Plants and stores move their stock on castered racks, and today people push them. They need a low driverless vehicle that drives under a rack, lifts it clear of the floor and carries it to the next station. Aisles are narrow, so the vehicle must run forwards, backwards and sideways without turning the rack. People walk in the same aisles. If the battery dies, one person must be able to let the rack down and push the vehicle out.

The racks exist: two lengthwise steel tubes, 400 mm apart, with nothing to latch onto. Routes are marked by magnetic tape 30 to 50 mm wide and by floor tags. Chargers press on contacts 184 mm above the floor, at mid-length, on either side.

This is a mid-priced product: cost matters, but so does running time. The maker is a small builder of handling equipment that can have parts cast, moulded, machined, printed or fabricated, and buys standard drives and electronics.

| Target | Value |
|---|---|
| Yearly volume | 150 |
| Payload | 500 kg, spread evenly end to end |
| Load's centre | up to 900 mm high, 100 mm off the middle line |
| Rack's underside | 290 mm above floor; pass with 10 mm to spare |
| Between rack's casters | 560 mm; 25 mm free each side |
| Length | at most 1,750 mm |
| Rack lifted by | at least 25 mm, within 5 s |
| Straight speed | at least 40 m/min |
| Floor | 2° ramps, 1° crossfall, 8 mm uneven |
| Running laden | 3 h per charge |
| Mass | at most 220 kg, for the service hoist |
| Surroundings | dry, indoors |
| Safety | ISO 3691-4 |

The designer's answer:

**What the rack leaves me**

A rack 290 mm up, with 10 mm to spare, leaves 280 mm of height. My first estimate for the vehicle is 170 kg; adding up its pieces gives about 184, so I work with the heavier figure. Laden, that is 684 kg, or 6,710 N. The load can stand 900 mm high on a body 480 mm wide, so tipping matters as much as strength.

**Two beams, not a table**

A lifting table would lie over the battery, whose terminals and tie rods end at 256 mm. With 3 mm of air, a 30 mm deep table and a 5 mm pad, it stands at 294 mm: too high. Two crosswise beams, 454 mm apart, sink into troughs instead, with the battery between them. Their rubber pads lie at 271 mm and hold the tubes by friction: a stop at the tyres' full grip, with rolling, asks (1,140 + 201) / 6,710 = 0.2, and dry rubber on steel gives about 0.5.

Each beam is a 6 mm steel channel, 154 mm wide and 57 mm deep. Even with 2,450 N at mid-span between rods 426 mm apart, the moment is 261 N m and the stress about 26 MPa. Raised 50 mm, its flanges still reach 6 mm into the trough, so no gap opens for fingers.

**A crank for 50 mm**

A flat scissor starting at 10° would need 2,450 / tan 10° = 13.9 kN of push per beam. Screws would work, but take two per beam, kept in step, and must be stopped exactly. A crankshaft with a 25 mm throw and a rod at each end lifts both ends together. It stops at dead centre, where the load asks no torque and a 20° error costs under 2 mm.

Mid-stroke is the worst place: 2,450 N × 25 mm is 61 N m, about 65 with the beam and the rod's slant. A bought 300:1 worm gear motor gives 80 N m and turns half a revolution in 3 s. Two 20 mm posts guide each beam, since its middle lies 12 mm off the rods and braking pushes it along.

For a dead battery, mitre gears lead the worm out to a shaft behind a plugged hole in the side. Twenty-five turns on each jack, a few at a time, lower the rack against the motor's brake.

**Steering by the wheels themselves**

One fixed pair of driven wheels cannot go sideways. Four Mecanum wheels can, but would carry 1,680 N each on small rollers over floor joints. I use two swivelling modules, 794 mm apart, each with two driven wheels. Running these against each other turns the module, so it needs no steering motor. It swings 100° each way: 90 for sideways travel and 10 to steer with.

Each 150 mm wheel has a 200 W gear motor of 9 N m and a 2:1 chain, which gives 16 N m after losses, or 213 N at the tread. A 2° ramp asks 234 N, and rolling at 3% another 201 N: 435 N against 853 N from four wheels. The swivel turns in two 6008 bearings; each wheel in two 6204.

**Grip that follows the load**

Springs giving full grip when laden would press with about 1,900 N, more than the empty body weighs. Instead, each end of the frame rests on a rocker, with the module 180 mm inboard of its pivot and two casters 56 mm outboard. The module thus takes 56 / 236 = 24% of any load, or 18 to 29% as the casters trail inward or outward. With their own weight, the four tyres carry about 1,900 N and grip with 1,140 N at a friction of 0.6.

The rocker tilts 2.4° each way, so the drive wheels rise or sink 10 mm against the casters. A lengthwise pin lets the module rock 2°, or 9 mm between its two tyres.

**A tall load on a narrow track**

Since the modules rock, only the casters resist roll. They carry 4,800 N and, swung inward, stand 161 mm from the middle: 773 N m. A load 100 mm off centre uses 490. The rest lifts a caster at about 0.59 m/s² sideways.

So speed falls as the modules swivel: laden, 0.75 m/s up to 5°, 0.25 up to 35° and 0.1 beyond, watched by a safety relay. The 5° curve has a radius of 4.5 m and asks 0.12 m/s²; the crossfall adds 0.17.

**Frame and processes**

At 150 a year, press tools and castings for a body this size would not pay. Sides, troughs and walls are laser-cut S235 sheet, folded, welded in a jig and powder coated. The pivots at one end carry 3.1 kN, and a hard stop adds 0.6. On a twisted floor one corner can bear all of that, 3.7 kN. At the far edge of a beam's notch, 430 mm inboard, it bends a side by at most 1,590 N m; its 200 mm by 3 mm of sheet and the rail behind it see about 73 MPa.

Laser work asks for flat outlines and few folds. Seats that must line up are cut after welding: axle holes, rocker bearings and guide posts' seats. Pins, shafts and cranks are C45, turned or milled. Wheel hubs and bearing cheeks are machined aluminium. TPU tyres are moulded onto their hubs; this one mould pays at 600 wheels a year.

**Battery, safety and leads**

A 25.6 V, 50 Ah battery holds 1,280 Wh. Running laden takes 201 N × 0.75 m/s, about 220 W at 70% efficiency, plus some 80 W for brakes and electronics. At 80% discharge that is 3.4 hours. Either side's contacts charge at 40 A.

Each nose has a scanner, a rubber safety edge and a stop button. Edges and buttons take the torque from all six motors and close the brakes.

The drivers' supply runs along one rail and the signal trunk along the other. Each wheel motor's lead drops through the hollow swivel, with half a metre free between its clip and the swivel's port for the twist.

**Building and mending it**

Jack beds go into the troughs from above, and the crank groups come up to them from below. Rockers and modules follow from underneath. Then the frame stands upright for beams, drivers, noses and, last, the battery and the covers. A module comes out downwards with its leads, once they are unplugged and unclipped, and its encoder and lock nut are off. Four M10 threads under the end covers take lifting eyes.

**Check against the brief**

- Payload: torque met at 250 kg a beam, 65 of 80 N m. The sides' static strength is met, 73 MPa against S235's yield of 235; fatigue at their welds must be worked out before release. With the centre more than about 50 mm toward one end, a jack passes its rated torque.
- Load's centre: met in normal travel within the speed limits. A hard sideways stop lifts one side's casters even then, which is to be tested; from 0.3 m/s it could tip the vehicle, so those limits are essential. Those beyond 5° must still fall to what tipping tests on a 2° ramp allow, which slows curves and sideways trips.
- Height: met; the stop buttons, the highest point, stand at 276.5 mm, leaving 13.5.
- Width: met; 490 mm over the contacts, 35 free each side.
- Length: met, 1,550 mm.
- Lift: met; pads reach 321 mm, so the rack rises 31 mm, in 3 s.
- Speed: met, 45 m/min straight.
- Ramp and crossfall: met by the sums above when driven straight up or down. With a ramp across the vehicle, the slope takes 0.34 of the 0.59 m/s² and the 5° curve 0.12, which leaves 0.13. At 0.75 m/s a 10° curve would ask 0.25 and leave nothing, so that speed ends at 5°. Curves and hard stops there are to be tested.
- Unevenness: missed at sills, else to be tested. The drive wheels follow 9 mm at the tighter joint, but all four casters hang on one stiff frame. On a twisted floor one can lift, and a hard stop then loads another with 82% of 3.7 kN, or 310 kg. Casters with 22 mm wheels carry only 250, so these have 30 mm wheels and are rated for 350. They swing just 3 mm clear of the skin. From rest and laden, 1,140 N of grip less 201 of rolling pushes the front casters, which trail inward under 82% of 3.1 kN, or 2,540 N, up a sill of only about 2.0 mm, to be tested. For 8 mm they would need wheels of 65 × 8 / 2.0 = 260 mm, too big to fit: can you ramp the sills?
- Running time: 3.4 h estimated, to be tested.
- Mass: 170 to 184 kg estimated, to be weighed.
- Tape, tags and chargers: met for chargers; the two contacts are centred on 184 mm, one above the other. The tape sensors ride 30 mm up and the tag reader 28; their reading ranges aren't fixed yet and must be checked with your tape and tags before they are ordered.
- Dead battery: hand shafts and brake releases provided; effort to be tested.
- Surroundings: met for dry floors; the body is not sealed.
- ISO 3691-4: missed. The scanners detect obstacles but carry no safety rating, and nothing guards the flanks except low sideways speed. It needs PL d safety laser scanners at all four corners, since from two the body would hide a wedge along each flank; what they still miss at mid-length is to be checked. They cost more, need reshaped noses and must be planned round the rack's casters.
- Cost: not costed; made parts, bought units and the safety scanners must be priced at 150 a year before release.

The model that follows doesn't have the safety scanners yet, nor the limits beyond 5° that the tipping tests will set. Both must be in before it is released to run among people.

design.py (build123d, millimetres) builds the pieces and their assembly, and ends with product, the parts list, where each made piece names the folder of its shop programs. Its other words: bodies: what moves as one, the first standing still; joins: how the copies of a body hold; joints: a tree, each at 0 in the pose drawn; stops: copies that meet at the end of a range; loops: pins that close a linkage; couples: gears, screws, belts and cables; rolls: how it runs on the floor; cables: drawn only; order: each copy with the way it comes from, and how far; show: about six seconds of the product at work; along: threaded on before the wire is fixed; carries: the load of its use; yearly: how many are made in a year; spec: the ratings, loads, sizes and flows of such a product; drives: what moves each axis; tools: tool points with their payload. Part 1 of 4:

FILE: design.py
"""Two-way, tape-guided jacking AGV. x runs across, y along (nose at -y), z up."""
import math

from build123d import *


# The rear half is the front half turned about z

# Frame
HALF_WIDTH, BODY_END, SKIRT, DECK = 240, 555, 25, 265
SHEET, BEND = 3, 3  # skin and its inside bend radius
PLATE, WEB = 10, 6  # heavy and light plate
GAP, LEAD_IN = 0.2, 0.5  # between pieces that are welded together; at the mouth of a fit
INSIDE, LEDGE = HALF_WIDTH - SHEET, DECK - SHEET
FLANGE = 22  # folded edges that covers and floor are screwed to
PIVOT_Y, BEAM_Y = 397, 227
ARCH_FOOT, ARCH_CROWN, ARCH_TOP, ARCH_R = 200, 110, 80, 12
TROUGH_WIDTH, NOTCH_Z, NOTCH_R = 172, 225, 4
TROUGH_Z, TROUGH_BEND, TROUGH_END, TROUGH_TAB = 197, 8, 168, 231  # its floor ends there, and the walls run on
TROUGH_FLOOR, GEARBOX_NOTCH = TROUGH_Z + WEB, (96, 48)
BAY = BEAM_Y - TROUGH_WIDTH / 2  # half the battery bay's length
END_BAY = BEAM_Y + TROUGH_WIDTH / 2
COVER_SCREW_X, COVER_GAP = 226, 1
END_COVER_SCREWS, MIDDLE_COVER_SCREWS = (-506, -422, -338), (-115, 0, 115)
CHARGE_Z, CHARGE_SIZE, CHARGE_WINDOW, CHARGE_SCREWS = 184, (76, 57), (48, 40), 63
ISOLATOR_Y, ISOLATOR_Z, ISOLATOR_WINDOW = -85, 212, 48  # in the far side, where a raised rack leaves it in reach
ROCKER_POST, ROCKER_POST_FOOT, POST_TOE_R, POST_TOE_ROOT = (20, 30), 30, 17, 7  # plate in the frame's corners
ROCKER_POST_X, ROCKER_POST_Y, ROCKER_POST_TOP = INSIDE - ROCKER_POST[0], BODY_END - ROCKER_POST[1] / 2, LEDGE - SHEET
EYE_X, EYE_THREAD = 227, 19  # under the end covers, for DIN 580 M10 eye bolts
RAIL_Z, RAIL_HEIGHT, RAIL_END = 90, 70, BODY_END - ROCKER_POST[1] - GAP
CLIP_Y, CLIP_Z = (-305, 305), 116  # cable hangers on the rails
SHELF_Z, SHELF_DEPTH, SPLASH_PLATE = 175, 86, (380, 75, 25)  # driver shelf on the end bulkhead
NOSE_SCREW_X, NOSE_SCREW_Z, NOSE_SCREW_HOLE, NOSE_LUG = 227, (40, 215), 7, (20, 20)  # through the rocker posts
BRIDGE_Y, BRIDGE_Z, BRIDGE_WIDTH = 455, 233, 24
GRIP_X, TAPE_GRIP_X, GRIP_Y, GRIP_REACH = 130, 114, 461, 13  # the clips of a module's three leads
GROMMET_HOLE, BULKHEAD_GROMMETS = 30, [(-135, 236), (135, 236)]
BAY_GROMMETS = [(-208, 86), (208, 86)]
BAY_WALL_TOP, BAY_WALL_FOOT, MOTOR_GATE, TIE_HOLES = 250, 40, (98, 172, 144), [(-45, 184), (45, 184)]
STROKE_TIE_X, STROKE_TIES, STROKE_TIE_HOLE = -100, (15, 64), 7  # in a trough, under the bed's window
FLOOR_SCREWS = [(-215, -127), (-115, -127), (205, -127)]

# Nose
SKIN, NOSE_TIP, BOW_R, BOW_ANGLE, CORNER_R, SLOPE = 2, 745, 470, 28, 30, 11
BOW_Y = BOW_R - NOSE_TIP  # centre of the bow
RECESS_HALF, RECESS_Z, RECESS_TOP, RECESS_Y = 203, 56, 120, -695
LAMP_Z, LAMP_HEIGHT, LAMP_SLOT, LAMP_INNER_X, LAMP_CORNER_ANGLE = 154, 12, 12.6, 168, 15
LAMP_LENGTH, LAMP_DEPTH, LAMP_BOARD, LAMP_SCREWS, LAMP_BOARD_BACK = 80, 42, (76, 24), 66, 27
GAUGE_Z, GAUGE_BEZEL, GAUGE_WINDOW = 170, (48, 36), (45, 33)
BUMPER_Z, BUMPER_HEIGHT, BUMPER_DEPTH, BUMPER_ANGLE = 35, 26, 30, 57
BUMPER_SCREWS, BUMPER_LEAD = (-24, -12, 0, 12, 24), 6  # degrees round the bow
SENSOR_PLUG, PLUG_WAY, SCANNER_HOLE = (10, 14), 12, 16  # scanner and safety edge have M8 connectors
SCANNER_Z, SCANNER_SIZE, SCANNER_SCREWS, SCANNER_GROMMET = 88, (66, 20, 54), (50, 38), (-55, 93)
PANEL_HALF, PANEL_BACK, PANEL_MARGIN, PANEL_LAP = 205, 32, 14, 17
PANEL_SCREWS = [(x, y) for side in (-1, 1) for x, y in ((side * 196, -41), (side * 196, -120), (side * 70, -166))]
STOP_AT, KEY_AT, START_AT, BEACON_AT = (-158, -70), (105, -72), (90, -130), (150, -110)
SCREEN_AT, SCREEN_BEZEL, SCREEN_WINDOW = (0, -94), (102, 80), (92, 68)
KEYPAD_AT, KEYPAD_SIZE = (-98, -100), (60, 62)
SWITCH_HOLE = 22.3  # IEC 60947-5-1 panel hole

# Rocker
# At each end the frame rests on one rocker, whose pivot gives a quarter of every load to the drive module, for grip,
# and the rest to two casters, which keep the vehicle upright.
ROCKER_Y, ROCKER_Z, ROCKER_R = 577, 75, 20
BALL_BORE, BALL_D, BALL_WIDTH, RACE_D, RACE_WIDTH = 15, 22, 12, 26, 9  # spherical plain bearing GE 15, ISO 12240-1
RACE_SEAT_D, RACE_SEAT, RACE_SHOULDER = RACE_D - 0.02, 8, 23
SHIM_D, SHIM_PACK = 21, 3  # rings moved from one side of a ball to the other centre the rocker between the posts as welded
BALL_X, ROCKER_PIN_SINK = ROCKER_POST_X - SHIM_PACK - BALL_WIDTH / 2, 20
ROCKER_X, ROCKER_TOE, ROCKER_RELIEF, ROCKER_WINDOW = BALL_X - RACE_WIDTH / 2 + RACE_SEAT - PLATE, (648, 122), 9, (490, 126, 36)
ROCKER_STOP_Z, ROCKER_PLAY = 135, 3  # the stop's play each way: the drive wheels rise or sink 10 against the casters
SHOULDER_D, SHOULDER, SHOULDER_SEAT, SHOULDER_THREAD = 16, 20, 1.5, (12, 18)  # shoulder screw ISO 7379
CARRIER_Z, CARRIER, CARRIER_WAIST, CARRIER_END = 160, 15, (40, 62), (215, 25)
CARRIER_TOP = CARRIER_Z + CARRIER
CASTER_X, CASTER_Y, CASTER_PLATE, CASTER_HOLES = 177, 633, (424, 70), (50, 50)  # a caster swings 3 clear of the skin
CASTER_R, CASTER_HEIGHT, CASTER_TRAIL, CASTER_SHEET, CASTER_RIB = 32.5, 90, 16, 4, 22
CASTER_TREAD, CASTER_TWIN = 30, 41  # twin wheels roll round each other, so that a laden caster swivels lightly

# The track is narrow, so a laden vehicle slows as its modules swivel: up to so many degrees, so many mm/s.
LADEN_SPEEDS = {5: 750, 35: 250, 100: 100}
# No scanner or edge guards the flanks, so an empty vehicle too moves sideways at 0.3 m/s at most, ISO 3691-4.
EMPTY_SPEEDS = {5: 750, 35: 500, 100: 300}

# Drive module, about the floor under its pivot
WHEEL_R, WHEEL_WIDTH, TRACK, TREAD = 75, 50, 256, 7
MODULE_X, MODULE_SHEET, MODULE_Z, MODULE_TOP, MODULE_TAIL, MODULE_NOSE = 64, 8, 30, 120, 45, 136
MODULE_WALL_Y, MODULE_WALL_Z = 25, 45
MOTOR_Y, MOTOR_SIZE, MOTOR_SCREWS, MOTOR_SHAFT = 90, 80, 66.5, 15
CHAIN_SLACKEN, CHAIN_TAKE_UP = 1, 3  # how far the motor slides in and out
TENSION_X, TENSION_Z, TENSION_SCREW = 45, 55, 30  # the screw that pushes it out
CHAIN_X, CHAIN_PITCH, CHAIN_ROLLER, CHAIN_LINKS, TOOTH_WIDTH = 89.5, 9.525, 6.35, 42, 5.3  # ISO 606 06B-1; its link's clip faces inward
MOTOR_TEETH, WHEEL_TEETH, SPROCKET_PILOT, SPROCKET_SCREWS = 15, 30, 55, 68
AXLE_D, BEARING_D, BEARING_WIDTH, BEARING_SHOULDER = 20, 47, 14, 41  # bearing 6204
AXLE_BAR, SEAT_D = 22, BEARING_D - 0.02  # bright bar, h9; the bearing's seat, N7
WHEEL_BEARING_X = (91, 137)
SPACER_WALL, WASHER_D = 3, 28
ROCK_Z, ROCK_PIN_D, ROCK_GAP = 103, 16, 1
HOOD_SCREWS, HOOD_THREAD, TAPE_SCREWS, TAPE_Z = [(-22, -30), (22, -30)], 10, 110, 48
TAPE_TIE_X, TAPE_TIE_Y, TAPE_TIE_SPAN, TAPE_TIE_HOLE = 58, 76, 12, 5  # on both sides of a hood
PIVOT_HEAD_D, PIVOT_FLATS, PIVOT_D, PIVOT_BORE, PIVOT_TOP = 56, 47, 40, 28, 231
PIVOT_BEARING_D, PIVOT_BEARING_WIDTH, PIVOT_BEARING_Z = 68, 15, (148, 182)  # bearing 6008
PIVOT_SEAT_D = PIVOT_BEARING_D - 0.02
PIVOT_FOOT = WHEEL_R + AXLE_BAR / 2 + ROCK_GAP
CABLE_PORT_Z, CABLE_PORT_D, STOP_Z, STOP_THREAD, STOP_SLEEVE = 130, 24, 138, 10, 41
LINER_BORE, LINER_FOOT, LINER_FLANGE = 26, 139, (34, 2)
PORT_BORE, PORT_LENGTH, PORT_FLANGE = 22, 13.5, (28, 2)
LOCK_NUT, LOCK_SCREW = (58, 11), 6  # KMK 8
HOUSING_D, HOUSING_FLANGE, HOUSING_SCREWS = 82, (112, 8), 97
ENCODER_Z, ENCODER_BORE, ENCODER_HUB, ENCODER_SET_Z = 213, 35, 45.6, 228
ENCODER_POST = ENCODER_Z - CARRIER_TOP - HOUSING_FLANGE[1]
SIDEWAYS, OVERTRAVEL = 90, 10  # a module steers by swinging to both sides of its heading
SWIVEL, BUFFER_R, BUFFER_Z, BUFFER_SIZE = SIDEWAYS + OVERTRAVEL, 64, 141, (20, 15)

# Jack, about the floor under its crankshaft
BEAM_WIDTH, BEAM_TOP, BEAM_HALF = 154, 266, INSIDE - 3 - SHEET  # its caps run 3 inside the sides
BEAM_DEPTH, RIB_DEPTH, PAD = 57, 44, (460, 124, 5)  # fully raised, its flanges are still 6 deep in the trough
CAP_LAP = 7  # fully raised, a cap still reaches so far below the notch's sill
CRANK_Y, CRANK_Z, THROW, WRIST_Z = 215, 151, 25, 242
BEAM_OFFSET, STROKE, ROD_LENGTH = CRANK_Y - BEAM_Y, 2 * THROW, WRIST_Z - CRANK_Z + THROW
BED_HALF, BED_WIDTH, BED_Z, BED_SCREWS = 227, 138, TROUGH_FLOOR, (280, 112)
BED_TOP = BED_Z + PLATE
CHEEK_X, CHEEK, CHEEK_SCREWS, CHEEK_DOWELS, CHEEK_HALF, CHEEK_R = 170, 20, 84, 40, 54, 48
SHAFT_D, GEARBOX_WIDTH, GEARBOX_SCREWS, WORM_Z = 25, 70, 75, CRANK_Z - 45
GEARBOX_X = CHEEK_X - GEARBOX_WIDTH / 2
CRANK_X, CRANK, CRANK_HUB_R, EYE_R, PIN_D = CHEEK_X + CHEEK + 2, 15, 22, 15, 16
ROD_X, ROD_SLOT = CRANK_X + CRANK + 1, 64
LUG_X = ROD_X - 2 - WEB
POST_D, POST_HEAD_D, POST_PLAY, POST_FLATS, POST_PILOT = 20, 28, 0.07, 24, 2
SLEEVE_D, SLEEVE_COLLAR, SLEEVE_HEAD, SLEEVE_TAIL = 28, (33, 4), 35, 45  # from its collar's seat, each way
SLEEVE_HOLE, BUSH_D, BUSH_GRIP, BUSH_LENGTH = SLEEVE_D + 0.3, 23, 0.045, 15  # a wrapped bush is sold oversize, for an H7 bore
GUIDE_X, GUIDE_Y, GUIDE_FOOT = 205, -60, BED_TOP - SLEEVE_TAIL - STROKE
STROKE_SENSOR_R = 36  # each sensor sees the crank's eye within 20 degrees of a dead centre, 2 of lift
SADDLE_HALF, SADDLE_PLAY = 45, 0.3
CAP_SCREWS = [(-62, 246), (38, 246)]

# Lowering by hand
# A pair of mitre gears leads each worm's end out to the side. A ratchet with an 8 mm socket, through a plugged hole,
# slips the motor's brake at about 5 N m; 25 turns, a few on each jack in turn, let a rack down.
WORM_RATIO, WORM_D, WORM_END = 50, 19, 34
MITRE_MODULE, MITRE_TEETH, MITRE_FACE, MITRE_HUB, MITRE_BACK, MITRE_SET_Z = 1.5, 20, 7, 24, 28, 22  # back and set screw from the apex
HAND_Y, HAND_D, HAND_COLLAR, HAND_HEXAGON, HAND_BUSH = -WORM_END - 5 - MITRE_BACK, 10, 15, (8, 10), 9
HAND_KEY, HAND_KEY_SEAT = (10, 3, 3), HAND_D / 2 - 1.8  # DIN 6885
HAND_AT, HAND_CORNER = (HAND_Y, WORM_Z - CRANK_Z), (-83, -58)  # in the drive cheek
HAND_HOLE_AT, HAND_HOLE, HAND_WAY = (CRANK_Y - HAND_Y, WORM_Z), 16, 20  # in the side and its rail

# Electrics
FLOOR_TOP = SKIRT + SHEET
BATTERY, TRAY_LIP, TIE_X = (168, 260, 210), 25, 96  # BCI group 24 case
BATTERY_TOP = FLOOR_TOP + SKIN + BATTERY[2]
DRIVER_SIZE, DRIVER_X, DRIVER_Y, DRIVER_SCREWS = (118, 76, 34), (-130, 0, 130), -507, 110
DRIVER_HEADER, DRIVER_TERMINALS, DRIVER_POLES = ((-10, 40, -34, -24), 16), (42, 8), (7, 17)  # on a driver's top, about its middle
PLUGS, PLUG_DEPTH = {"Motor plug": (13, 11, 20), "Signal plug": (12, 9, 14), "Bus plug": (16, 7, 12)}, 8  # and how deep they go in
BOARD_SIZE, BOARD_Z, BOARD_T, STANDOFF = (220, 70), 218, 1.6, 8
BOARD_HOLES = [(x, y) for x in (-105, 0, 105) for y in (-30, 30)]
SOCKETS = {  # on the control board
    **{name: (x, -21) for name, x in (
        ("left lamp", -94), ("stop", -79), ("keypad", -58), ("scanner", -30), ("gauge", -6), ("screen", 10), ("start", 24),
        ("edge", 40), ("key", 64), ("beacon", 83), ("right lamp", 94))},
    "trunk": (0, 20), "jack up": (-97, 8), "jack down": (-97, -6), "tape": (92, 18), "encoder": (92, 6), "drivers": (88, -7)}
LAMP_SOCKET = 0, 4.5
CONTACTORS_AT, PRECHARGE_AT, MINUS_AT, CONVERTER_AT = [(122, 70), (172, 70)], (212, 75), (212, -5), (146, -60)
WALL_UNIT_X, WALL_UNIT_Z, WALL_UNIT_SCREWS = 160, (144, 170, 196), 66  # two charge diodes and their fuse, on the rear bay wall
ANTENNA_OUT, DECK_HOLE, CLIENT_SIZE = 36, 50, (44, 54, 22)  # antenna and wireless client take the same places on the front one
READER_AT, DIN_AT = (-160, 55), (-163, -68)
CONTACTOR_SCREWS, PRECHARGE_SCREWS, MINUS_SCREWS, CONVERTER_SCREWS, READER_SCREWS, DIN_SCREWS = 62, 40, 66, 88, 88, 122
DIN_LENGTH = 135  # EN 60715 top-hat rail 35 x 7.5

CLEAR = {3: 3.4, 4: 4.5, 5: 5.5, 6: 6.6, 8: 9, 10: 11}
CLINCH = {4: (5.4, 7.9, 2), 5: (6.4, 8.7, 2), 6: (8.7, 11, 4)}  # a clinch nut's hole, body and height
NUT_HOLE = {d: sizes[0] for d, sizes in CLINCH.items()}
PITCH = {3: 0.5, 4: 0.7, 5: 0.8, 6: 1, 8: 1.25, 10: 1.5, 12: 1.75}
SINK, POINT = 2.24, 0.3  # an ISO 10642 head and a drill's cone, in diameters
WASHER = 6.4, 12, 1.6  # ISO 7089 M6
CIRCLIP, CLIP_WIDTH = {10: (9.6, 1.8, 3.3), 15: (14.3, 2.2, 3.6), 16: (15.2, 2.2, 3.7)}, 1.1  # DIN 471: groove, back and lugs
UP = (Align.CENTER, Align.CENTER, Align.MIN)
DOWN = (Align.CENTER, Align.CENTER, Align.MAX)
FAR = 1000  # longer than anything that is cut through


def sin(degrees):
    return math.sin(math.radians(degrees))


def cos(degrees):
    return math.cos(math.radians(degrees))


def asin(ratio):
    return math.degrees(math.asin(ratio))


def pair(spacing):
    return -spacing / 2, spacing / 2


def ring(diameter, count, start=0):
    return [(diameter / 2 * cos(start + k * 360 / count), diameter / 2 * sin(start + k * 360 / count)) for k in range(count)]


def facing(origin, z_dir, x_dir=None):
    """The place at origin whose z points along z_dir."""
    return Plane(origin=origin, z_dir=z_dir, x_dir=x_dir).location


def block(x0, x1, y0, y1):
    """A rectangle between four lines, as a sketch."""
    with BuildSketch(mode=Mode.PRIVATE) as shape:
        with Locations(((x0 + x1) / 2, (y0 + y1) / 2)):
            Rectangle(abs(x1 - x0), abs(y1 - y0))
    return shape.sketch


def folded(x0, x1, y0, y1, thickness, radius):
    """The section of a sheet folded round a rectangle; an angle or a channel is a part of it."""
    with BuildSketch(mode=Mode.PRIVATE) as shape:
        with Locations(((x0 + x1) / 2, (y0 + y1) / 2)):
            RectangleRounded(x1 - x0, y1 - y0, radius + thickness)
            RectangleRounded(x1 - x0 - 2 * thickness, y1 - y0 - 2 * thickness, radius, mode=Mode.SUBTRACT)
    return shape.sketch


def belted(a, ra, b, rb):
    """Two circles and what lies between their common tangents, as a sketch."""
    way = math.degrees(math.atan2(b[1] - a[1], b[0] - a[0]))
    swing = 90 - asin((ra - rb) / math.dist(a, b))
    on = lambda centre, r, angle: (centre[0] + r * cos(angle), centre[1] + r * sin(angle))
    with BuildSketch(mode=Mode.PRIVATE) as shape:
        with BuildLine():
            Line(on(a, ra, way - swing), on(b, rb, way - swing))
            ThreePointArc(on(b, rb, way - swing), on(b, rb, way), on(b, rb, way + swing))
            Line(on(b, rb, way + swing), on(a, ra, way + swing))
            ThreePointArc(on(a, ra, way + swing), on(a, ra, way + 180), on(a, ra, way - swing))
        make_face()
    return shape.sketch


def half_section(points):
    """A turned piece's half section through (diameter, z) points, in the XZ plane."""
    with BuildSketch(Plane.XZ, mode=Mode.PRIVATE) as shape:
        with BuildLine():
            Polyline(*[(d / 2, z) for d, z in points], close=True)
        make_face()
    return shape.sketch


def core(d, pitch=None):
    """The tap drill of a thread."""
    return round(d - (pitch or PITCH[d]), 1)


def under(d):
    """The drill before a reamer."""
    return round(d - (0.5 if d > 13 else 0.2), 1)


def tap_depth(d, thread):
    """How deep the tap drill goes under a blind thread."""
    return thread + 3 * PITCH[d]


def blind(d, depth, drill, drilled):
    """The room of a blind hole and of the drill that went before; its mouth is at the origin and it runs to -z."""
    with BuildPart(mode=Mode.PRIVATE) as hole:
        revolve(half_section([(0, 0), (d, 0), (d, -depth), (drill, -depth), (drill, -drilled), (0, -drilled - POINT * drill)]), Axis.Z)
    return hole.part


def bored(d):
    """The room of a through bore whose mouth, with its lead-in, is at the origin and that runs to -z."""
    with BuildPart(mode=Mode.PRIVATE) as hole:
        revolve(half_section([(0, 0), (d + 2 * LEAD_IN, 0), (d, -LEAD_IN), (d, -FAR), (0, -FAR)]), Axis.Z)
    return hole.part


def tapped(d, thread):
    return blind(d, thread, core(d), tap_depth(d, thread))


def reamed(d, depth):
    return blind(d, depth, under(d), depth + 1)


# ---------------------------------------------------------------- frame

COVER_SCREWS = (*END_COVER_SCREWS, *MIDDLE_COVER_SCREWS, *(-y for y in END_COVER_SCREWS))


def make_side():
    with BuildPart() as side:
        with BuildSketch(Plane.XZ):  # the wall and its top flange
            add(folded(-HALF_WIDTH, 0, -FAR, LEDGE, SHEET, BEND))
            add(block(-HALF_WIDTH, FLANGE - HALF_WIDTH, SKIRT, LEDGE), mode=Mode.INTERSECT)
        extrude(amount=BODY_END, both=True)
        with BuildSketch(Plane.YZ) as cuts:
            with Locations((-PIVOT_Y, SKIRT), (PIVOT_Y, SKIRT)):  # wheel arches
                Polygon((-ARCH_FOOT / 2, 0), (ARCH_FOOT / 2, 0), (ARCH_CROWN / 2, ARCH_TOP - SKIRT),
                    (-ARCH_CROWN / 2, ARCH_TOP - SKIRT), align=None)
            fillet(cuts.vertices().group_by(Axis.Y)[-1], ARCH_R)
            with Locations((-BEAM_Y, NOTCH_Z), (BEAM_Y, NOTCH_Z)):  # round the beams' ends
                RectangleRounded(TROUGH_WIDTH - 2 * WEB, 100, NOTCH_R, align=(Align.CENTER, Align.MIN))
            with Locations((-BEAM_Y, TROUGH_TAB - GAP), (BEAM_Y, TROUGH_TAB - GAP)):  # seats of the troughs' walls
                Rectangle(TROUGH_WIDTH + 2 * GAP, 100, align=(Align.CENTER, Align.MIN))
            with Locations(HAND_HOLE_AT):
                Circle(HAND_HOLE / 2)
            with Locations((0, CHARGE_Z)):
                RectangleRounded(*CHARGE_WINDOW, 3)
                with GridLocations(CHARGE_SCREWS, 0, 2, 1):
                    Circle(NUT_HOLE[4] / 2)
        extrude(amount=-HALF_WIDTH, mode=Mode.SUBTRACT)
        with Locations(*[(-COVER_SCREW_X, y, LEDGE) for y in COVER_SCREWS]):
            Hole(NUT_HOLE[4] / 2, SHEET)
        with Locations(*[(-EYE_X, y, LEDGE) for y in pair(2 * ROCKER_POST_Y)]):
            Hole(CLEAR[10] / 2, SHEET)
    return side.part


def make_far_side():
    with BuildPart() as side:
        add(make_side())
        with BuildSketch(Plane.YZ):
            with Locations((-ISOLATOR_Y, ISOLATOR_Z)):
                RectangleRounded(ISOLATOR_WINDOW, ISOLATOR_WINDOW, 3)
                with GridLocations(CHARGE_SCREWS, 0, 2, 1):
                    Circle(NUT_HOLE[4] / 2)
        extrude(amount=-HALF_WIDTH, mode=Mode.SUBTRACT)
    return side.part


def make_rocker_post():  # carries a rocker's pin in its toe, the rocker's stop, the nose and an eye bolt
    with BuildPart() as post:
        with BuildSketch(Plane.YZ.offset(ROCKER_POST_X)) as outline:
            add(block(-BODY_END, ROCKER_POST[1] - BODY_END, ROCKER_POST_FOOT, ROCKER_POST_TOP))
            add(block(-ROCKER_Y, -BODY_END, ROCKER_Z - POST_TOE_R, ROCKER_Z + POST_TOE_R))
            with Locations((-ROCKER_Y, ROCKER_Z)):
                Circle(POST_TOE_R)
            fillet(outline.vertices().sort_by_distance((-BODY_END, ROCKER_Z, 0))[:2], POST_TOE_ROOT)
        extrude(amount=ROCKER_POST[0])
        chamfer(post.edges().group_by(Axis.Z)[-1].sort_by(Axis.X)[-1], BEND)  # clear of the side's fold
        with Locations(*[facing((NOSE_SCREW_X, -BODY_END, z), (0, -1, 0)) for z in NOSE_SCREW_Z]):
            Hole(NOSE_SCREW_HOLE / 2)
        with Locations(facing((INSIDE, -ROCKER_Y, ROCKER_Z), (1, 0, 0))):
            CounterSinkHole(BALL_BORE / 2, ROCKER_PIN_SINK / 2, counter_sink_angle=90)
        with Locations(facing((ROCKER_POST_X, -ROCKER_POST_Y, ROCKER_STOP_Z), (-1, 0, 0))):
            CounterBoreHole(SHOULDER_THREAD[0] / 2, SHOULDER_D / 2, SHOULDER_SEAT)
            Cone(SHOULDER_D / 2, SHOULDER_D / 2 + LEAD_IN, LEAD_IN, align=DOWN, mode=Mode.SUBTRACT)
        with Locations((EYE_X, -ROCKER_POST_Y, ROCKER_POST_TOP)):
            add(tapped(10, EYE_THREAD), mode=Mode.SUBTRACT)
    return post.part


def make_mirrored_post():
    with BuildPart() as post:
        mirror(make_rocker_post(), about=Plane.YZ)
    return post.part


def make_rail():
    with BuildPart() as rail:
        with BuildSketch(Plane.YZ.offset(-INSIDE)):
            add(block(-RAIL_END, RAIL_END, RAIL_Z, RAIL_Z + RAIL_HEIGHT))
            with Locations(*[(y, CLIP_Z) for y in CLIP_Y]):
                Circle(5 / 2, mode=Mode.SUBTRACT)
            with Locations(HAND_HOLE_AT):
                Circle(HAND_WAY / 2, mode=Mode.SUBTRACT)
        extrude(amount=WEB)
    return rail.part


HANGER_WIDTH, HANGER_DROP = 32, 36


def make_cable_hanger():  # its screw hole is at the origin and the rail toward +x
    with BuildPart() as hanger:
        with BuildSketch(Plane.XZ):
            add(folded(-HANGER_WIDTH, 0, -HANGER_DROP, FAR, SHEET, BEND))
            add(block(-FAR, FAR, -HANGER_DROP, 10), mode=Mode.INTERSECT)
            add(block(-FAR, -HANGER_WIDTH / 2, 20 - HANGER_DROP, 10), mode=Mode.SUBTRACT)
        extrude(amount=10, both=True)
        with Locations(facing((0, 0, 0), (1, 0, 0))):
            Hole(CLEAR[5] / 2, SHEET)
    return hanger.part


def make_trough():
    """The jack's bed lies on its floor, and its walls carry the load to the sides."""
    with BuildPart() as trough:
        with BuildSketch(Plane.YZ):
            add(folded(BEAM_OFFSET - TROUGH_WIDTH / 2, BEAM_OFFSET + TROUGH_WIDTH / 2, TROUGH_Z, FAR, WEB, TROUGH_BEND))
            add(block(-FAR, FAR, 0, DECK), mode=Mode.INTERSECT)
        extrude(amount=HALF_WIDTH, both=True)
        with BuildSketch(Plane.XZ) as ends:  # ways for the jack's cheeks, rods and posts and the beam's caps
            for side in (-1, 1):
                add(block(side * TROUGH_END, side * FAR, 0, TROUGH_TAB))
            fillet(ends.vertices().group_by(Axis.Y)[-1], NOTCH_R)
        extrude(amount=TROUGH_WIDTH, both=True, mode=Mode.SUBTRACT)
        with BuildSketch(Plane.XY.offset(TROUGH_Z)) as notch:  # over the worm wheel's case
            add(block(GEARBOX_NOTCH[0], FAR, *pair(GEARBOX_NOTCH[1])))
            fillet(notch.vertices(), WEB)
        extrude(amount=WEB, mode=Mode.SUBTRACT)
        with Locations((0, BEAM_OFFSET, TROUGH_FLOOR)):
            with GridLocations(*BED_SCREWS, 2, 2):
                Hole(6 / 2, WEB)
        with Locations((STROKE_TIE_X, BEAM_OFFSET, TROUGH_FLOOR)):
            with GridLocations(*STROKE_TIES, 2, 2):
                Hole(STROKE_TIE_HOLE / 2, WEB)  # two cable ties keep the stroke sensors' leads off tyres and crankshaft
    return trough.part


LEDGE_BAR = 2 * (ROCKER_POST_X - 1), WEB, WEB


def make_cover_ledge():  # under a cover's long edge, so that the deck bears a foot
    with BuildPart() as ledge:
        Box(*LEDGE_BAR)
    return ledge.part


WALL_FIXINGS = [(dx - WALL_UNIT_X, z) for z in WALL_UNIT_Z for dx in pair(WALL_UNIT_SCREWS)]


def make_bay_wall():
    with BuildPart() as wall:
        with BuildSketch(Plane.YZ):
            add(folded(-BAY, 0, FLOOR_TOP, FAR, SHEET, BEND))
            add(block(-BAY, FLANGE + SHEET - BAY, 0, BAY_WALL_TOP), mode=Mode.INTERSECT)
        extrude(amount=INSIDE, both=True)
        with BuildSketch(Plane.XZ):
            add(block(-MOTOR_GATE[0], MOTOR_GATE[0], 0, BAY_WALL_FOOT))  # the battery tray lies here
            add(block(*MOTOR_GATE[:2], 0, MOTOR_GATE[2]))
            for side in (-1, 1):
                add(block(side * (INSIDE - WEB - GAP), side * INSIDE, RAIL_Z - GAP, RAIL_Z + RAIL_HEIGHT + GAP))
            with Locations(*BAY_GROMMETS):
                Circle(GROMMET_HOLE / 2)
            with Locations((0, 115)):
                RectangleRounded(130, 110, 15)  # lightens it and airs the battery
            with Locations(*WALL_FIXINGS):
                Circle(NUT_HOLE[4] / 2)
            with Locations(*TIE_HOLES):
                Circle(6 / 2)  # the leads that pass the battery are tied here
        extrude(amount=BAY, mode=Mode.SUBTRACT)
        with Locations(*[(x, y, FLOOR_TOP + SHEET) for x, y in FLOOR_SCREWS]):
            Hole(NUT_HOLE[5] / 2, SHEET)
    return wall.part


DRIVER_FIXINGS = [(x + dx, DRIVER_Y) for x in DRIVER_X for dx in pair(DRIVER_SCREWS)]


def make_bulkhead():
    with BuildPart() as bulkhead:
        with BuildSketch(Plane.YZ):
            add(folded(-BODY_END, 0, SHELF_Z, FAR, SHEET, BEND))
            add(block(-BODY_END, SHELF_DEPTH - BODY_END, 0, ROCKER_POST_TOP), mode=Mode.INTERSECT)
        extrude(amount=ROCKER_POST_X, both=True)
        with BuildSketch(Plane.XZ.offset(BODY_END)):
            with Locations(*BULKHEAD_GROMMETS):
                Circle(GROMMET_HOLE / 2)
            with Locations((0, BOARD_Z)):
                with Locations(*BOARD_HOLES):
                    Circle(3 / 2)
        extrude(amount=-SHEET, mode=Mode.SUBTRACT)
        with Locations(*[(x, y, SHELF_Z + SHEET) for x, y in DRIVER_FIXINGS]):
            Hole(NUT_HOLE[4] / 2, SHEET)
    return bulkhead.part


def make_splash_plate():  # under the control board, over the casters
    width, ahead, lap = SPLASH_PLATE
    with BuildPart() as plate:
        with BuildSketch() as plan:
            add(block(*pair(width), -ahead, lap))
            fillet(plan.vertices(), 10)
        extrude(amount=-SKIN)
    return plate.part


GRIPS = [Pos(x, -GRIP_Y, BRIDGE_Z + WEB) * Rot(0, 0, turn) for x, turn in ((GRIP_X, 0), (-GRIP_X, 180), (TAPE_GRIP_X, 180))]
GRIP_SCREWS = [grip * Pos(GRIP_REACH, 0) for grip in GRIPS]


def make_bridge():  # ties the sides together and carries the clips of a module's leads
    with BuildPart() as bridge:
        with BuildSketch():
            Rectangle(2 * INSIDE, BRIDGE_WIDTH)
            with Locations(*[(place.position.X, BRIDGE_Y - GRIP_Y) for place in GRIP_SCREWS]):
                Circle(4 / 2, mode=Mode.SUBTRACT)
        extrude(amount=WEB)
    return bridge.part


def cover(y0, y1, screws):
    with BuildPart() as sheet:
        with BuildSketch() as plan:
            add(block(COVER_GAP - HALF_WIDTH, HALF_WIDTH - COVER_GAP, y0 + COVER_GAP, y1 - COVER_GAP))
            fillet(plan.vertices(), 2)
        extrude(amount=SHEET)
        with Locations(*[(x, y, SHEET) for x in pair(2 * COVER_SCREW_X) for y in screws]):
            CounterSinkHole(CLEAR[4] / 2, SINK * 4 / 2, counter_sink_angle=90)
    return sheet.part


def make_end_cover():
    return cover(-BODY_END, -END_BAY, END_COVER_SCREWS)


def make_middle_cover():
    with BuildPart() as sheet:
        add(cover(-BAY, BAY, MIDDLE_COVER_SCREWS))
        with Locations((-WALL_UNIT_X, SHEET + ANTENNA_OUT - BAY)):
            Hole(DECK_HOLE / 2)  # the antenna fills it
    return sheet.part


UNIT_FIXINGS = [(x, y + dy) for (x, y), spacing in (
    *[(at, CONTACTOR_SCREWS) for at in CONTACTORS_AT], (PRECHARGE_AT, PRECHARGE_SCREWS), (MINUS_AT, MINUS_SCREWS),
    (CONVERTER_AT, CONVERTER_SCREWS), (READER_AT, READER_SCREWS)) for dy in pair(spacing)]
DIN_FIXINGS = [(DIN_AT[0] + dx, DIN_AT[1]) for dx in pair(DIN_SCREWS)]


def make_floor_plate():
    with BuildPart() as floor:
        with BuildSketch():
            RectangleRounded(2 * INSIDE - 2, 2 * BAY, 4)
            with Locations(*[(side * x, side * y) for x, y in FLOOR_SCREWS for side in (-1, 1)]):
                Circle(CLEAR[5] / 2, mode=Mode.SUBTRACT)
            with Locations(*UNIT_FIXINGS, *DIN_FIXINGS):
                Circle(NUT_HOLE[4] / 2, mode=Mode.SUBTRACT)
            with GridLocations(2 * TIE_X, 0, 2, 1):
                Circle(NUT_HOLE[6] / 2, mode=Mode.SUBTRACT)
            with Locations(READER_AT):
                RectangleRounded(60, 60, 6, mode=Mode.SUBTRACT)  # the tag reader looks through here
        extrude(amount=SHEET)
    return floor.part


def make_battery_tray():
    wide, long = (size + 2 * SKIN + 2 * BEND for size in BATTERY[:2])
    with BuildPart() as tray:
        for plane, across, along in ((Plane.XZ, wide, long), (Plane.YZ, long, wide)):
            with BuildSketch(plane):
                add(folded(*pair(across), 0, FAR, SKIN, SKIN))
                add(block(-FAR, FAR, 0, TRAY_LIP), mode=Mode.INTERSECT)
            extrude(amount=along / 2 - 10, both=True)
    return tray.part


def make_battery_bar():
    with BuildPart() as bar:
        with BuildSketch():
            SlotCenterToCenter(2 * TIE_X, 30)
            with GridLocations(2 * TIE_X, 0, 2, 1):
                Circle(7 / 2, mode=Mode.SUBTRACT)
        extrude(amount=WEB)
    return bar.part


# ---------------------------------------------------------------- nose

CORNER_X, CORNER_ANGLE = HALF_WIDTH - CORNER_R, 90 - BOW_ANGLE
NOSE_FLAT = (CORNER_X + (CORNER_R - BOW_R) * sin(BOW_ANGLE)) / cos(BOW_ANGLE)  # between the corner and the bow
CORNER_Y = BOW_Y + (CORNER_R - BOW_R) * cos(BOW_ANGLE) + NOSE_FLAT * sin(BOW_ANGLE)
NOSE_TOP = Plane(origin=(0, -BODY_END, DECK), x_dir=(1, 0, 0), z_dir=(0, -sin(SLOPE), cos(SLOPE)))
PANEL_TOP = NOSE_TOP.offset(SHEET)


def on_bow(angle, inset=0):
    return (BOW_R - inset) * sin(angle), BOW_Y - (BOW_R - inset) * cos(angle)


def on_corner(angle, inset=0):
    return CORNER_X + (CORNER_R - inset) * cos(angle), CORNER_Y - (CORNER_R - inset) * sin(angle)


def nose_plan(inset=0, back=BODY_END):
    """The nose seen from above, so much inside its skin."""
    with BuildSketch(mode=Mode.PRIVATE) as plan:
        with BuildLine():
            Polyline((0, -back), (HALF_WIDTH - inset, -back), on_corner(0, inset))
            ThreePointArc(*[on_corner(CORNER_ANGLE * k / 2, inset) for k in range(3)])
            Line(on_corner(CORNER_ANGLE, inset), on_bow(BOW_ANGLE, inset))
            mirror(about=Plane.YZ)
            ThreePointArc(*[on_bow(BOW_ANGLE * k, inset) for k in (-1, 0, 1)])
        make_face()
    return plan.sketch


LAMP_ENDS = on_corner(LAMP_CORNER_ANGLE), on_bow(asin(LAMP_INNER_X / BOW_R))
LAMP_TURN = math.degrees(math.atan2(LAMP_ENDS[0][1] - LAMP_ENDS[1][1], LAMP_ENDS[0][0] - LAMP_ENDS[1][0]))
LAMP = Location((*[(a + b) / 2 for a, b in zip(*LAMP_ENDS)], 0),
    (0, 0, LAMP_TURN))  # on the chord of the right light bar; +y points inward


def make_nose_wrap():
    recess, lamp = asin(RECESS_HALF / BOW_R), asin(LAMP_INNER_X / BOW_R)
    with BuildPart() as wrap:
        with BuildSketch(Plane.XY.offset(SKIRT)):
            add(nose_plan())
            add(nose_plan(SKIN, BODY_END - 1), mode=Mode.SUBTRACT)
        extrude(amount=DECK)
        split(bisect_by=NOSE_TOP.offset(-SHEET - GAP), keep=Keep.BOTTOM)
        with BuildSketch(Plane.XY.offset(RECESS_Z)):  # the scanner's recess
            Polygon((0, BOW_Y), on_bow(-recess, -100), on_bow(recess, -100), align=None)
        extrude(amount=RECESS_TOP - RECESS_Z, mode=Mode.SUBTRACT)
        with BuildSketch(Plane.XY.offset(LAMP_Z)):  # slots of the light bars
            Polygon(on_bow(lamp, 20), on_bow(lamp, -40), on_corner(LAMP_CORNER_ANGLE, -40), on_corner(LAMP_CORNER_ANGLE, 20),
                align=None)
            mirror(about=Plane.YZ)
        extrude(amount=LAMP_SLOT / 2, both=True, mode=Mode.SUBTRACT)
        with Locations((0, -NOSE_TIP, GAUGE_Z)):
            Box(GAUGE_WINDOW[0], 20, GAUGE_WINDOW[1], mode=Mode.SUBTRACT)
        for d, angles in ((5, BUMPER_SCREWS), (PLUG_WAY, [BUMPER_LEAD])):
            with Locations(*[facing((*on_bow(a), BUMPER_Z), (sin(a), -cos(a), 0)) for a in angles]):
                Cylinder(d / 2, 10, mode=Mode.SUBTRACT)
    return wrap.part


def panel_plan(inset=0):
    """The control panel's outline on the slope."""
    reach = (NOSE_TIP - BODY_END) / cos(SLOPE) - PANEL_MARGIN
    with BuildSketch(mode=Mode.PRIVATE) as plan:
        with Locations((0, BOW_R - PANEL_MARGIN - reach)):
            Circle(BOW_R - PANEL_MARGIN - inset)
        add(block(inset - PANEL_HALF, PANEL_HALF - inset, -FAR, -PANEL_BACK - inset), mode=Mode.INTERSECT)
        fillet(plan.vertices(), 6)
    return plan.sketch


def make_nose_top():
    """Built flat; its top face lies on the slope."""
    with BuildPart(mode=Mode.PRIVATE) as column:
        extrude(nose_plan(), DECK, dir=(0, 0, 1))
    outline = NOSE_TOP.to_local_coords(section(column.part, NOSE_TOP.offset(-SHEET / 2), mode=Mode.PRIVATE).face())
    with BuildPart() as top:
        with BuildSketch():
            add(outline)
            add(block(-FAR, FAR, -0.6, FAR), mode=Mode.SUBTRACT)
            add(panel_plan(PANEL_LAP), mode=Mode.SUBTRACT)
            with Locations(*PANEL_SCREWS):
                Circle(NUT_HOLE[4] / 2, mode=Mode.SUBTRACT)
        extrude(amount=SHEET, dir=(0, 0, -1))
    return top.part


def make_control_panel():
    with BuildPart() as panel:
        with BuildSketch():
            add(panel_plan())
            with Locations(*PANEL_SCREWS):
                Circle(CLEAR[4] / 2, mode=Mode.SUBTRACT)
            with Locations(STOP_AT, KEY_AT, START_AT, BEACON_AT):
                Circle(SWITCH_HOLE / 2, mode=Mode.SUBTRACT)
            with Locations(SCREEN_AT):
                Rectangle(*SCREEN_WINDOW, mode=Mode.SUBTRACT)
            with Locations(KEYPAD_AT):
                SlotOverall(24, 6, mode=Mode.SUBTRACT)  # for the keypad's lead
        extrude(amount=SHEET)
    return panel.part


def make_recess_plate():
    with BuildPart() as plate:
        with BuildSketch():
            add(nose_plan(SKIN + GAP))
            add(block(-RECESS_HALF - 2, RECESS_HALF + 2, -FAR, RECESS_Y + SKIN), mode=Mode.INTERSECT)
        extrude(amount=SKIN)
    return plate.part


def make_recess_wall():
    with BuildPart() as wall:
        with BuildSketch(Plane.XZ):
            add(block(-RECESS_HALF - 2, RECESS_HALF + 2, RECESS_Z, RECESS_TOP))
            with Locations((0, SCANNER_Z)):
                with GridLocations(*SCANNER_SCREWS, 2, 2):
                    Circle(CLEAR[4] / 2, mode=Mode.SUBTRACT)
            with Locations(SCANNER_GROMMET):
                Circle(SCANNER_HOLE / 2, mode=Mode.SUBTRACT)
        extrude(amount=-SKIN)
    return wall.part


def make_nose_lug():  # about its thread, the skin toward +x
    skin = HALF_WIDTH - SKIN - NOSE_SCREW_X
    with BuildPart() as lug:
        with BuildSketch() as outline:
            add(block(skin - NOSE_LUG[0], skin, *pair(NOSE_LUG[1])))
            fillet(outline.vertices().group_by(Axis.X)[0], 4)
            Circle(6 / 2, mode=Mode.SUBTRACT)
        extrude(amount=WEB / 2, both=True)
    return lug.part


def lamp_plan(inset, length):
    with BuildSketch(mode=Mode.PRIVATE) as plan:
        add(nose_plan(inset).moved(LAMP.inverse()))
        add(block(*pair(length), -FAR, LAMP_DEPTH), mode=Mode.INTERSECT)
    return plan.sketch


def make_light_guide():
    with BuildPart() as guide:
        with BuildSketch():
            add(lamp_plan(-0.8, LAMP_LENGTH))
            with Locations((0, LAMP_BOARD_BACK)):
                RectangleRounded(50, 18, 4, mode=Mode.SUBTRACT)  # the LEDs stand in here
                with GridLocations(LAMP_SCREWS, 0, 2, 1):
                    Circle(CLEAR[4] / 2, mode=Mode.SUBTRACT)
        extrude(amount=LAMP_HEIGHT / 2, both=True)
    return guide.part


def make_lamp_shelf():
    with BuildPart() as shelf:
        with BuildSketch():
            add(lamp_plan(SKIN + GAP, LAMP_LENGTH))
            with Locations((0, LAMP_BOARD_BACK)):
                with GridLocations(LAMP_SCREWS, 0, 2, 1):
                    Circle(NUT_HOLE[4] / 2, mode=Mode.SUBTRACT)
        extrude(amount=SHEET / 2, both=True)
    return shelf.part


def make_lamp_board():
    with BuildPart() as board:
        with BuildSketch():
            Rectangle(*LAMP_BOARD)
            with GridLocations(LAMP_SCREWS, 0, 2, 1):
                Circle(4.3 / 2, mode=Mode.SUBTRACT)
        extrude(amount=BOARD_T)
    return board.part


def make_control_board():
    with BuildPart() as board:
        with BuildSketch():
            Rectangle(*BOARD_SIZE)
            with Locations(*BOARD_HOLES):
                Circle(3.2 / 2, mode=Mode.SUBTRACT)
        extrude(amount=BOARD_T)
    return board.part


# ---------------------------------------------------------------- rocker

def make_rocker_arm():
    pivot, tail = (-ROCKER_Y, ROCKER_Z), (CARRIER_END[1] - 4 - PIVOT_Y, CARRIER_Z - 10)
    sole, heel, (toe, toe_top) = CASTER_HEIGHT + PLATE, -ROCKER_Y - ROCKER_R, ROCKER_TOE
    with BuildPart() as arm:
        with BuildSketch(Plane.YZ.offset(ROCKER_X)):
            add(belted(pivot, ROCKER_R, tail, 10))
            Polygon(pivot, tail, (tail[0], CARRIER_Z), (-BODY_END, CARRIER_Z), (-toe, toe_top), (-toe, sole), (heel, sole),
                (heel, ROCKER_Z), align=None)
            with Locations((-ROCKER_POST_Y, ROCKER_STOP_Z)):
                Circle(SHOULDER_D / 2 + ROCKER_PLAY, mode=Mode.SUBTRACT)
            with Locations((heel - ROCKER_RELIEF, sole)):
                Circle(ROCKER_RELIEF, mode=Mode.SUBTRACT)  # over a caster's screw
            with Locations((-ROCKER_WINDOW[0], ROCKER_WINDOW[1])):
                Circle(ROCKER_WINDOW[2] / 2, mode=Mode.SUBTRACT)
        extrude(amount=PLATE)
        with Locations(facing((ROCKER_X + PLATE, *pivot), (1, 0, 0))):
            CounterBoreHole(RACE_SHOULDER / 2, RACE_SEAT_D / 2, RACE_SEAT)
            Cone(RACE_SEAT_D / 2, RACE_SEAT_D / 2 + LEAD_IN, LEAD_IN, align=DOWN, mode=Mode.SUBTRACT)
    return arm.part


def make_mirrored_arm():
    with BuildPart() as arm:
        mirror(make_rocker_arm(), about=Plane.YZ)
    return arm.part


ROCKER_GROOVE = ROCKER_POST[0] + 2 * SHIM_PACK + BALL_WIDTH


def make_rocker_pin():  # its sunk head lies flush with the post's outer face, at z = 0
    d, groove, head, end = BALL_BORE - 0.02, CIRCLIP[BALL_BORE][0], ROCKER_PIN_SINK - 1, ROCKER_GROOVE + 4
    with BuildPart() as pin:
        revolve(half_section([
            (0, 0), (head, 0), (head, 0.5), (d, (ROCKER_PIN_SINK - d) / 2), (d, ROCKER_GROOVE), (groove, ROCKER_GROOVE),
            (groove, ROCKER_GROOVE + CLIP_WIDTH), (d, ROCKER_GROOVE + CLIP_WIDTH), (d, end - 1), (d - 2, end), (0, end)]), Axis.Z)
    return pin.part


def make_caster_plate():
    with BuildPart() as plate:
        Box(*CASTER_PLATE, PLATE, align=UP)
        with GridLocations(2 * CASTER_X, 0, 2, 1):
            with GridLocations(*CASTER_HOLES, 2, 2):
                Hole(8 / 2)
    return plate.part


def make_caster_rib():  # stands on the caster plate, between the rocker's arms
    with BuildPart() as rib:
        with BuildSketch(Plane.XZ) as outline:
            add(block(*pair(2 * (ROCKER_X - GAP)), 0, CASTER_RIB))
            chamfer(outline.vertices().group_by(Axis.Y)[0], 8)  # clear of the arms' welds
        extrude(amount=WEB / 2, both=True)
    return rib.part


def make_carrier():
    with BuildPart() as carrier:
        with BuildSketch() as plan:
            half = [CARRIER_END, CARRIER_WAIST]
            half += [(-x, y) for x, y in half[::-1]]
            Polygon(*half, *[(-x, -y) for x, y in half], align=None)
            fillet(plan.vertices(), 4)
            with Locations(*ring(HOUSING_SCREWS, 4, 45)):
                Circle(6 / 2, mode=Mode.SUBTRACT)
        extrude(amount=CARRIER)
        with Locations((0, 0, CARRIER)):
            add(bored(HOUSING_D), mode=Mode.SUBTRACT)
    return carrier.part


def make_stop_lug():  # hangs under the carrier; its buffer's axis is z
    with BuildPart() as lug:
        with BuildSketch() as outline:
            add(block(*pair(BUFFER_SIZE[0] + 2), 1 - BUFFER_SIZE[0] / 2, CARRIER_Z - BUFFER_Z))
            fillet(outline.vertices().group_by(Axis.Y)[0], 6)
            Circle(6 / 2, mode=Mode.SUBTRACT)
        extrude(amount=-PLATE)
    return lug.part

# ---------------------------------------------------------------- drive module

def make_module_side():
    with BuildPart() as side:
        with BuildSketch(Plane.YZ.offset(MODULE_X)) as outline:
            add(block(-MODULE_NOSE, MODULE_TAIL, MODULE_Z, MODULE_TOP))
            fillet(outline.vertices(), 6)
            with Locations(((CHAIN_SLACKEN - CHAIN_TAKE_UP) / 2 - MOTOR_Y, WHEEL_R)):  # slots, to tension the chain
                SlotCenterToCenter(CHAIN_SLACKEN + CHAIN_TAKE_UP, 39, mode=Mode.SUBTRACT)
                with GridLocations(MOTOR_SCREWS, MOTOR_SCREWS, 2, 2):
                    SlotCenterToCenter(CHAIN_SLACKEN + CHAIN_TAKE_UP, CLEAR[6], mode=Mode.SUBTRACT)
        extrude(amount=MODULE_SHEET)
        with Locations(facing((MODULE_X + MODULE_SHEET, 0, WHEEL_R), (1, 0, 0))):
            add(bored(AXLE_BAR), mode=Mode.SUBTRACT)
    return side.part


def make_module_wall():
    with BuildPart() as wall:
        with BuildSketch(Plane.XZ.offset(MODULE_WALL_Y)):
            add(block(-MODULE_X, MODULE_X, MODULE_WALL_Z, MODULE_TOP))
            add(block(-MODULE_X, -34, MODULE_TOP - 26, MODULE_TOP), mode=Mode.SUBTRACT)  # the motor's cable passes here
            with Locations((TENSION_X, TENSION_Z)):
                Circle(6 / 2, mode=Mode.SUBTRACT)
        extrude(amount=PLATE)
        with Locations(facing((0, -MODULE_WALL_Y - PLATE, ROCK_Z), (0, -1, 0))):
            add(bored(ROCK_PIN_D), mode=Mode.SUBTRACT)
        with Locations(*[(x, y, MODULE_TOP) for x, y in HOOD_SCREWS]):
            add(tapped(5, HOOD_THREAD), mode=Mode.SUBTRACT)
    return wall.part


HOOD_FRONT, GUARD_X, GUARD_END = -MODULE_NOSE - 1 - SKIN, TRACK / 2 - WHEEL_WIDTH / 2 - 2, -44


def make_motor_hood():
    """Guards a motor and its chain and, being aluminium, carries a tape sensor."""
    side = MODULE_X + MODULE_SHEET
    with BuildPart() as hood:
        with BuildSketch(Plane.YZ.offset(-side)):
            add(folded(HOOD_FRONT, FAR, -FAR, MODULE_TOP + SKIN, SKIN, BEND))
            add(block(HOOD_FRONT, -MODULE_WALL_Y, MODULE_Z, FAR), mode=Mode.INTERSECT)
        extrude(amount=side + GUARD_X - SKIN - BEND - 3)
        with BuildSketch(Plane.XZ.offset(-GUARD_END)):
            add(folded(-FAR, GUARD_X, -FAR, MODULE_TOP + SKIN, SKIN, BEND))
            add(block(side, FAR, MODULE_Z, FAR), mode=Mode.INTERSECT)
        extrude(amount=GUARD_END - HOOD_FRONT - SKIN - BEND - 3)
        with BuildSketch(Plane.XY.offset(MODULE_TOP)):
            add(block(-FAR, -34, -64, 0))  # over the motor's plug
            add(block(side, FAR, GUARD_END, 0))  # round the wheel's sprocket
            add(block(side, side + 11, -72, GUARD_END))  # a spanner reaches the motor's upper bolts here
            add(block(side, side + 11, -126, -98))
            with Locations(*HOOD_SCREWS):
                Circle(CLEAR[5] / 2)
            with Locations(*[(x, -TAPE_TIE_Y) for x in pair(2 * TAPE_TIE_X)]):
                with GridLocations(TAPE_TIE_SPAN, 0, 2, 1):
                    Circle(TAPE_TIE_HOLE / 2)  # a cable tie keeps the tape sensors' leads under the swivel's buffers
        extrude(amount=SKIN, mode=Mode.SUBTRACT)
        with BuildSketch(Plane.XZ.offset(-HOOD_FRONT)):
            with Locations((0, TAPE_Z)):
                with GridLocations(TAPE_SCREWS, 0, 2, 1):
                    Circle(NUT_HOLE[4] / 2)
        extrude(amount=-SKIN, mode=Mode.SUBTRACT)
    return hood.part


HUB_R = WHEEL_R - TREAD
HUB_BACK, HUB_SEAT = (CHAIN_X + k * TOOTH_WIDTH / 2 - TRACK / 2 for k in (-1, 1))
HUB_SHOULDERS = WHEEL_BEARING_X[0] + BEARING_WIDTH - TRACK / 2, WHEEL_BEARING_X[1] - TRACK / 2
HUB_BOSS_D, HUB_HOLES, HUB_THREAD = 79, (104, 20), 13


def make_wheel_hub():
    face = WHEEL_WIDTH / 2
    with BuildPart() as hub:
        revolve(half_section([
            (BEARING_D + 1, HUB_BACK), (SPROCKET_PILOT - 1.05, HUB_BACK), (SPROCKET_PILOT - 0.05, HUB_BACK + 0.5),
            (SPROCKET_PILOT - 0.05, HUB_SEAT), (HUB_BOSS_D, HUB_SEAT), (HUB_BOSS_D, -face),
            (2 * HUB_R, -face), (2 * HUB_R, face), (BEARING_D + 1, face), (SEAT_D, face - 0.5), (SEAT_D, HUB_SHOULDERS[1]),
            (BEARING_SHOULDER, HUB_SHOULDERS[1]),
            (BEARING_SHOULDER, HUB_SHOULDERS[0]), (SEAT_D, HUB_SHOULDERS[0]), (SEAT_D, HUB_BACK + 0.5)]), Axis.Z)
        with PolarLocations(HUB_HOLES[0] / 2, 6):
            Hole(HUB_HOLES[1] / 2)
        with Locations(*[facing((x, y, HUB_SEAT), (0, 0, -1)) for x, y in ring(SPROCKET_SCREWS, 4)]):
            add(tapped(6, HUB_THREAD), mode=Mode.SUBTRACT)
    return hub.part


def make_tyre():
    face = WHEEL_WIDTH / 2
    shoulder = 2 * (WHEEL_R - face * sin(1))  # the tread falls one degree each way
    with BuildPart() as tyre:
        revolve(half_section([(2 * HUB_R, -face), (shoulder - 4, -face), (shoulder, 2 - face), (2 * WHEEL_R, 0), (shoulder, face - 2),
            (shoulder - 4, face), (2 * HUB_R, face)]), Axis.Z)
    return tyre.part


AXLE_HALF = WHEEL_BEARING_X[1] + BEARING_WIDTH - 0.5  # short of the bearing's face, so that the end screw clamps
AXLE_SHOULDER, END_THREAD = MODULE_X + MODULE_SHEET - 0.5, 16


def make_axle():
    bar, seat = AXLE_BAR - 0.03, AXLE_D - 0.02
    half = [(bar, AXLE_SHOULDER - 0.5), (bar - 1, AXLE_SHOULDER), (seat, AXLE_SHOULDER), (seat, AXLE_HALF - 1), (seat - 2, AXLE_HALF),
        (0, AXLE_HALF)]
    with BuildPart() as axle:
        revolve(half_section([(d, -z) for d, z in half[::-1]] + half), Axis.Z)
        with Locations(*[facing((0, 0, side * AXLE_HALF), (0, 0, side)) for side in (-1, 1)]):
            add(tapped(8, END_THREAD), mode=Mode.SUBTRACT)
    return axle.part


def spacer(shaft, length):
    with BuildPart() as sleeve:
        Cylinder(shaft / 2 + SPACER_WALL, length, align=UP)
        Hole((shaft + 0.2) / 2)
        chamfer(sleeve.edges().filter_by(GeomType.CIRCLE), 0.3)
    return sleeve.part


def make_axle_spacer():
    return spacer(AXLE_D, WHEEL_BEARING_X[0] - MODULE_X - MODULE_SHEET)


def make_bearing_spacer():
    return spacer(AXLE_D, HUB_SHOULDERS[1] - HUB_SHOULDERS[0])


def make_pivot_spacer():
    return spacer(PIVOT_D, PIVOT_BEARING_Z[1] - PIVOT_BEARING_Z[0] - PIVOT_BEARING_WIDTH)


def make_stop_sleeve():
    return spacer(STOP_THREAD, STOP_SLEEVE)


def make_end_washer():
    with BuildPart() as washer:
        Cylinder(WASHER_D / 2, SHEET, align=UP)
        Hole(CLEAR[8] / 2)
    return washer.part


ROCK_GROOVE, CLIP_GROOVE = MODULE_WALL_Y + PLATE + 0.6, CIRCLIP[ROCK_PIN_D][0]


def make_rocking_pin():
    d, end = ROCK_PIN_D - 0.04, ROCK_GROOVE + 4.4
    half = [(d, ROCK_GROOVE), (CLIP_GROOVE, ROCK_GROOVE), (CLIP_GROOVE, ROCK_GROOVE + CLIP_WIDTH), (d, ROCK_GROOVE + CLIP_WIDTH),
        (d, end - 0.8), (d - 1.6, end), (0, end)]
    with BuildPart() as pin:
        revolve(half_section([(across, -z) for across, z in half[::-1]] + half), Axis.Z)
    return pin.part


PIVOT_NUT_Z = PIVOT_BEARING_Z[1] + PIVOT_BEARING_WIDTH
PIVOT_THREAD, PIVOT_PITCH = (PIVOT_NUT_Z + 1.65, ENCODER_Z - 1), 1.5  # M40 x 1.5 for a KMK 8 lock nut
RELIEF_D, RELIEF_Z = 37.6, PIVOT_NUT_Z - 1
PIVOT_BORE_Z = CABLE_PORT_Z - CABLE_PORT_D / 2 - 1


def pivot_blank():
    """The pivot as it leaves the lathe."""
    seat, spigot, step = PIVOT_D - 0.02, ENCODER_BORE - 0.06, PIVOT_BEARING_Z[0]
    with BuildPart() as pivot:
        revolve(half_section([
            (0, PIVOT_FOOT), (PIVOT_HEAD_D, PIVOT_FOOT), (PIVOT_HEAD_D, step - 2), (46, step - 2), (46, step), (seat, step),
            (seat, RELIEF_Z), (RELIEF_D, RELIEF_Z),
            (RELIEF_D, PIVOT_THREAD[0]), (seat, PIVOT_THREAD[0]), (seat, PIVOT_THREAD[1] - 1), (PIVOT_D - 2, PIVOT_THREAD[1]),
            (spigot, PIVOT_THREAD[1]),
            (spigot, PIVOT_TOP - 0.5), (ENCODER_BORE - 1, PIVOT_TOP), (PIVOT_BORE + 1, PIVOT_TOP), (PIVOT_BORE, PIVOT_TOP - 0.5),
            (PIVOT_BORE, PIVOT_BORE_Z), (0, PIVOT_BORE_Z)]), Axis.Z)
    return pivot.part


def make_pivot():
    with BuildPart() as pivot:
        add(pivot_blank())
        Box(FAR, PIVOT_FLATS, FAR, mode=Mode.INTERSECT)
        with Locations(facing((0, 0, ROCK_Z), (0, 1, 0))):
            Hole((ROCK_PIN_D + 2) / 2)
        with Locations(facing((0, 0, CABLE_PORT_Z), (1, 0, 0))):
            Hole(CABLE_PORT_D / 2)
        with Locations(facing((0, 0, STOP_Z), (0, -1, 0))):
            Cylinder(STOP_THREAD / 2, PIVOT_HEAD_D, align=UP, mode=Mode.SUBTRACT)
    return pivot.part


def liner(hole, bore, length, flange, height):
    """A pressed-in sleeve with a flared mouth that keeps the leads off the pivot's edges; its flange's seat is at the origin."""
    d = hole + 0.08
    with BuildPart() as sleeve:
        revolve(half_section([
            (bore + 0.6, length), (d - 0.6, length), (d, length - 1), (d, 0), (flange, 0), (flange, -height),
            (bore + 4, -height), (bore + 1, 1 - height), (bore, 1), (bore, length - 1)]), Axis.Z)
    return sleeve.part


def make_pivot_liner():
    return liner(PIVOT_BORE, LINER_BORE, PIVOT_TOP - LINER_FOOT, *LINER_FLANGE)


def make_port_bush():
    return liner(CABLE_PORT_D, PORT_BORE, PORT_LENGTH, *PORT_FLANGE)


def make_pivot_housing():
    low, high, d = PIVOT_BEARING_Z[0], PIVOT_NUT_Z, HOUSING_D - 0.05
    flange, flange_top = HOUSING_FLANGE[0], CARRIER_TOP + HOUSING_FLANGE[1]
    with BuildPart() as housing:
        revolve(half_section([
            (PIVOT_BEARING_D + 1, low), (d - 2, low), (d, low + 1), (d, CARRIER_TOP), (flange, CARRIER_TOP), (flange, flange_top),
            (HOUSING_D, flange_top), (HOUSING_D, high - 1), (HOUSING_D - 2, high),
            (PIVOT_BEARING_D + 1, high), (PIVOT_SEAT_D, high - 0.5), (PIVOT_SEAT_D, PIVOT_BEARING_Z[1]), (62, PIVOT_BEARING_Z[1]),
            (62, low + PIVOT_BEARING_WIDTH),
            (PIVOT_SEAT_D, low + PIVOT_BEARING_WIDTH), (PIVOT_SEAT_D, low + 0.5)]), Axis.Z)
        with Locations((0, 0, flange_top)):
            with PolarLocations(HOUSING_SCREWS / 2, 4, 45):
                Hole(CLEAR[6] / 2, HOUSING_FLANGE[1])
            with PolarLocations(HOUSING_SCREWS / 2, 2):
                Hole(4 / 2, HOUSING_FLANGE[1])  # for the encoder's posts
    return housing.part
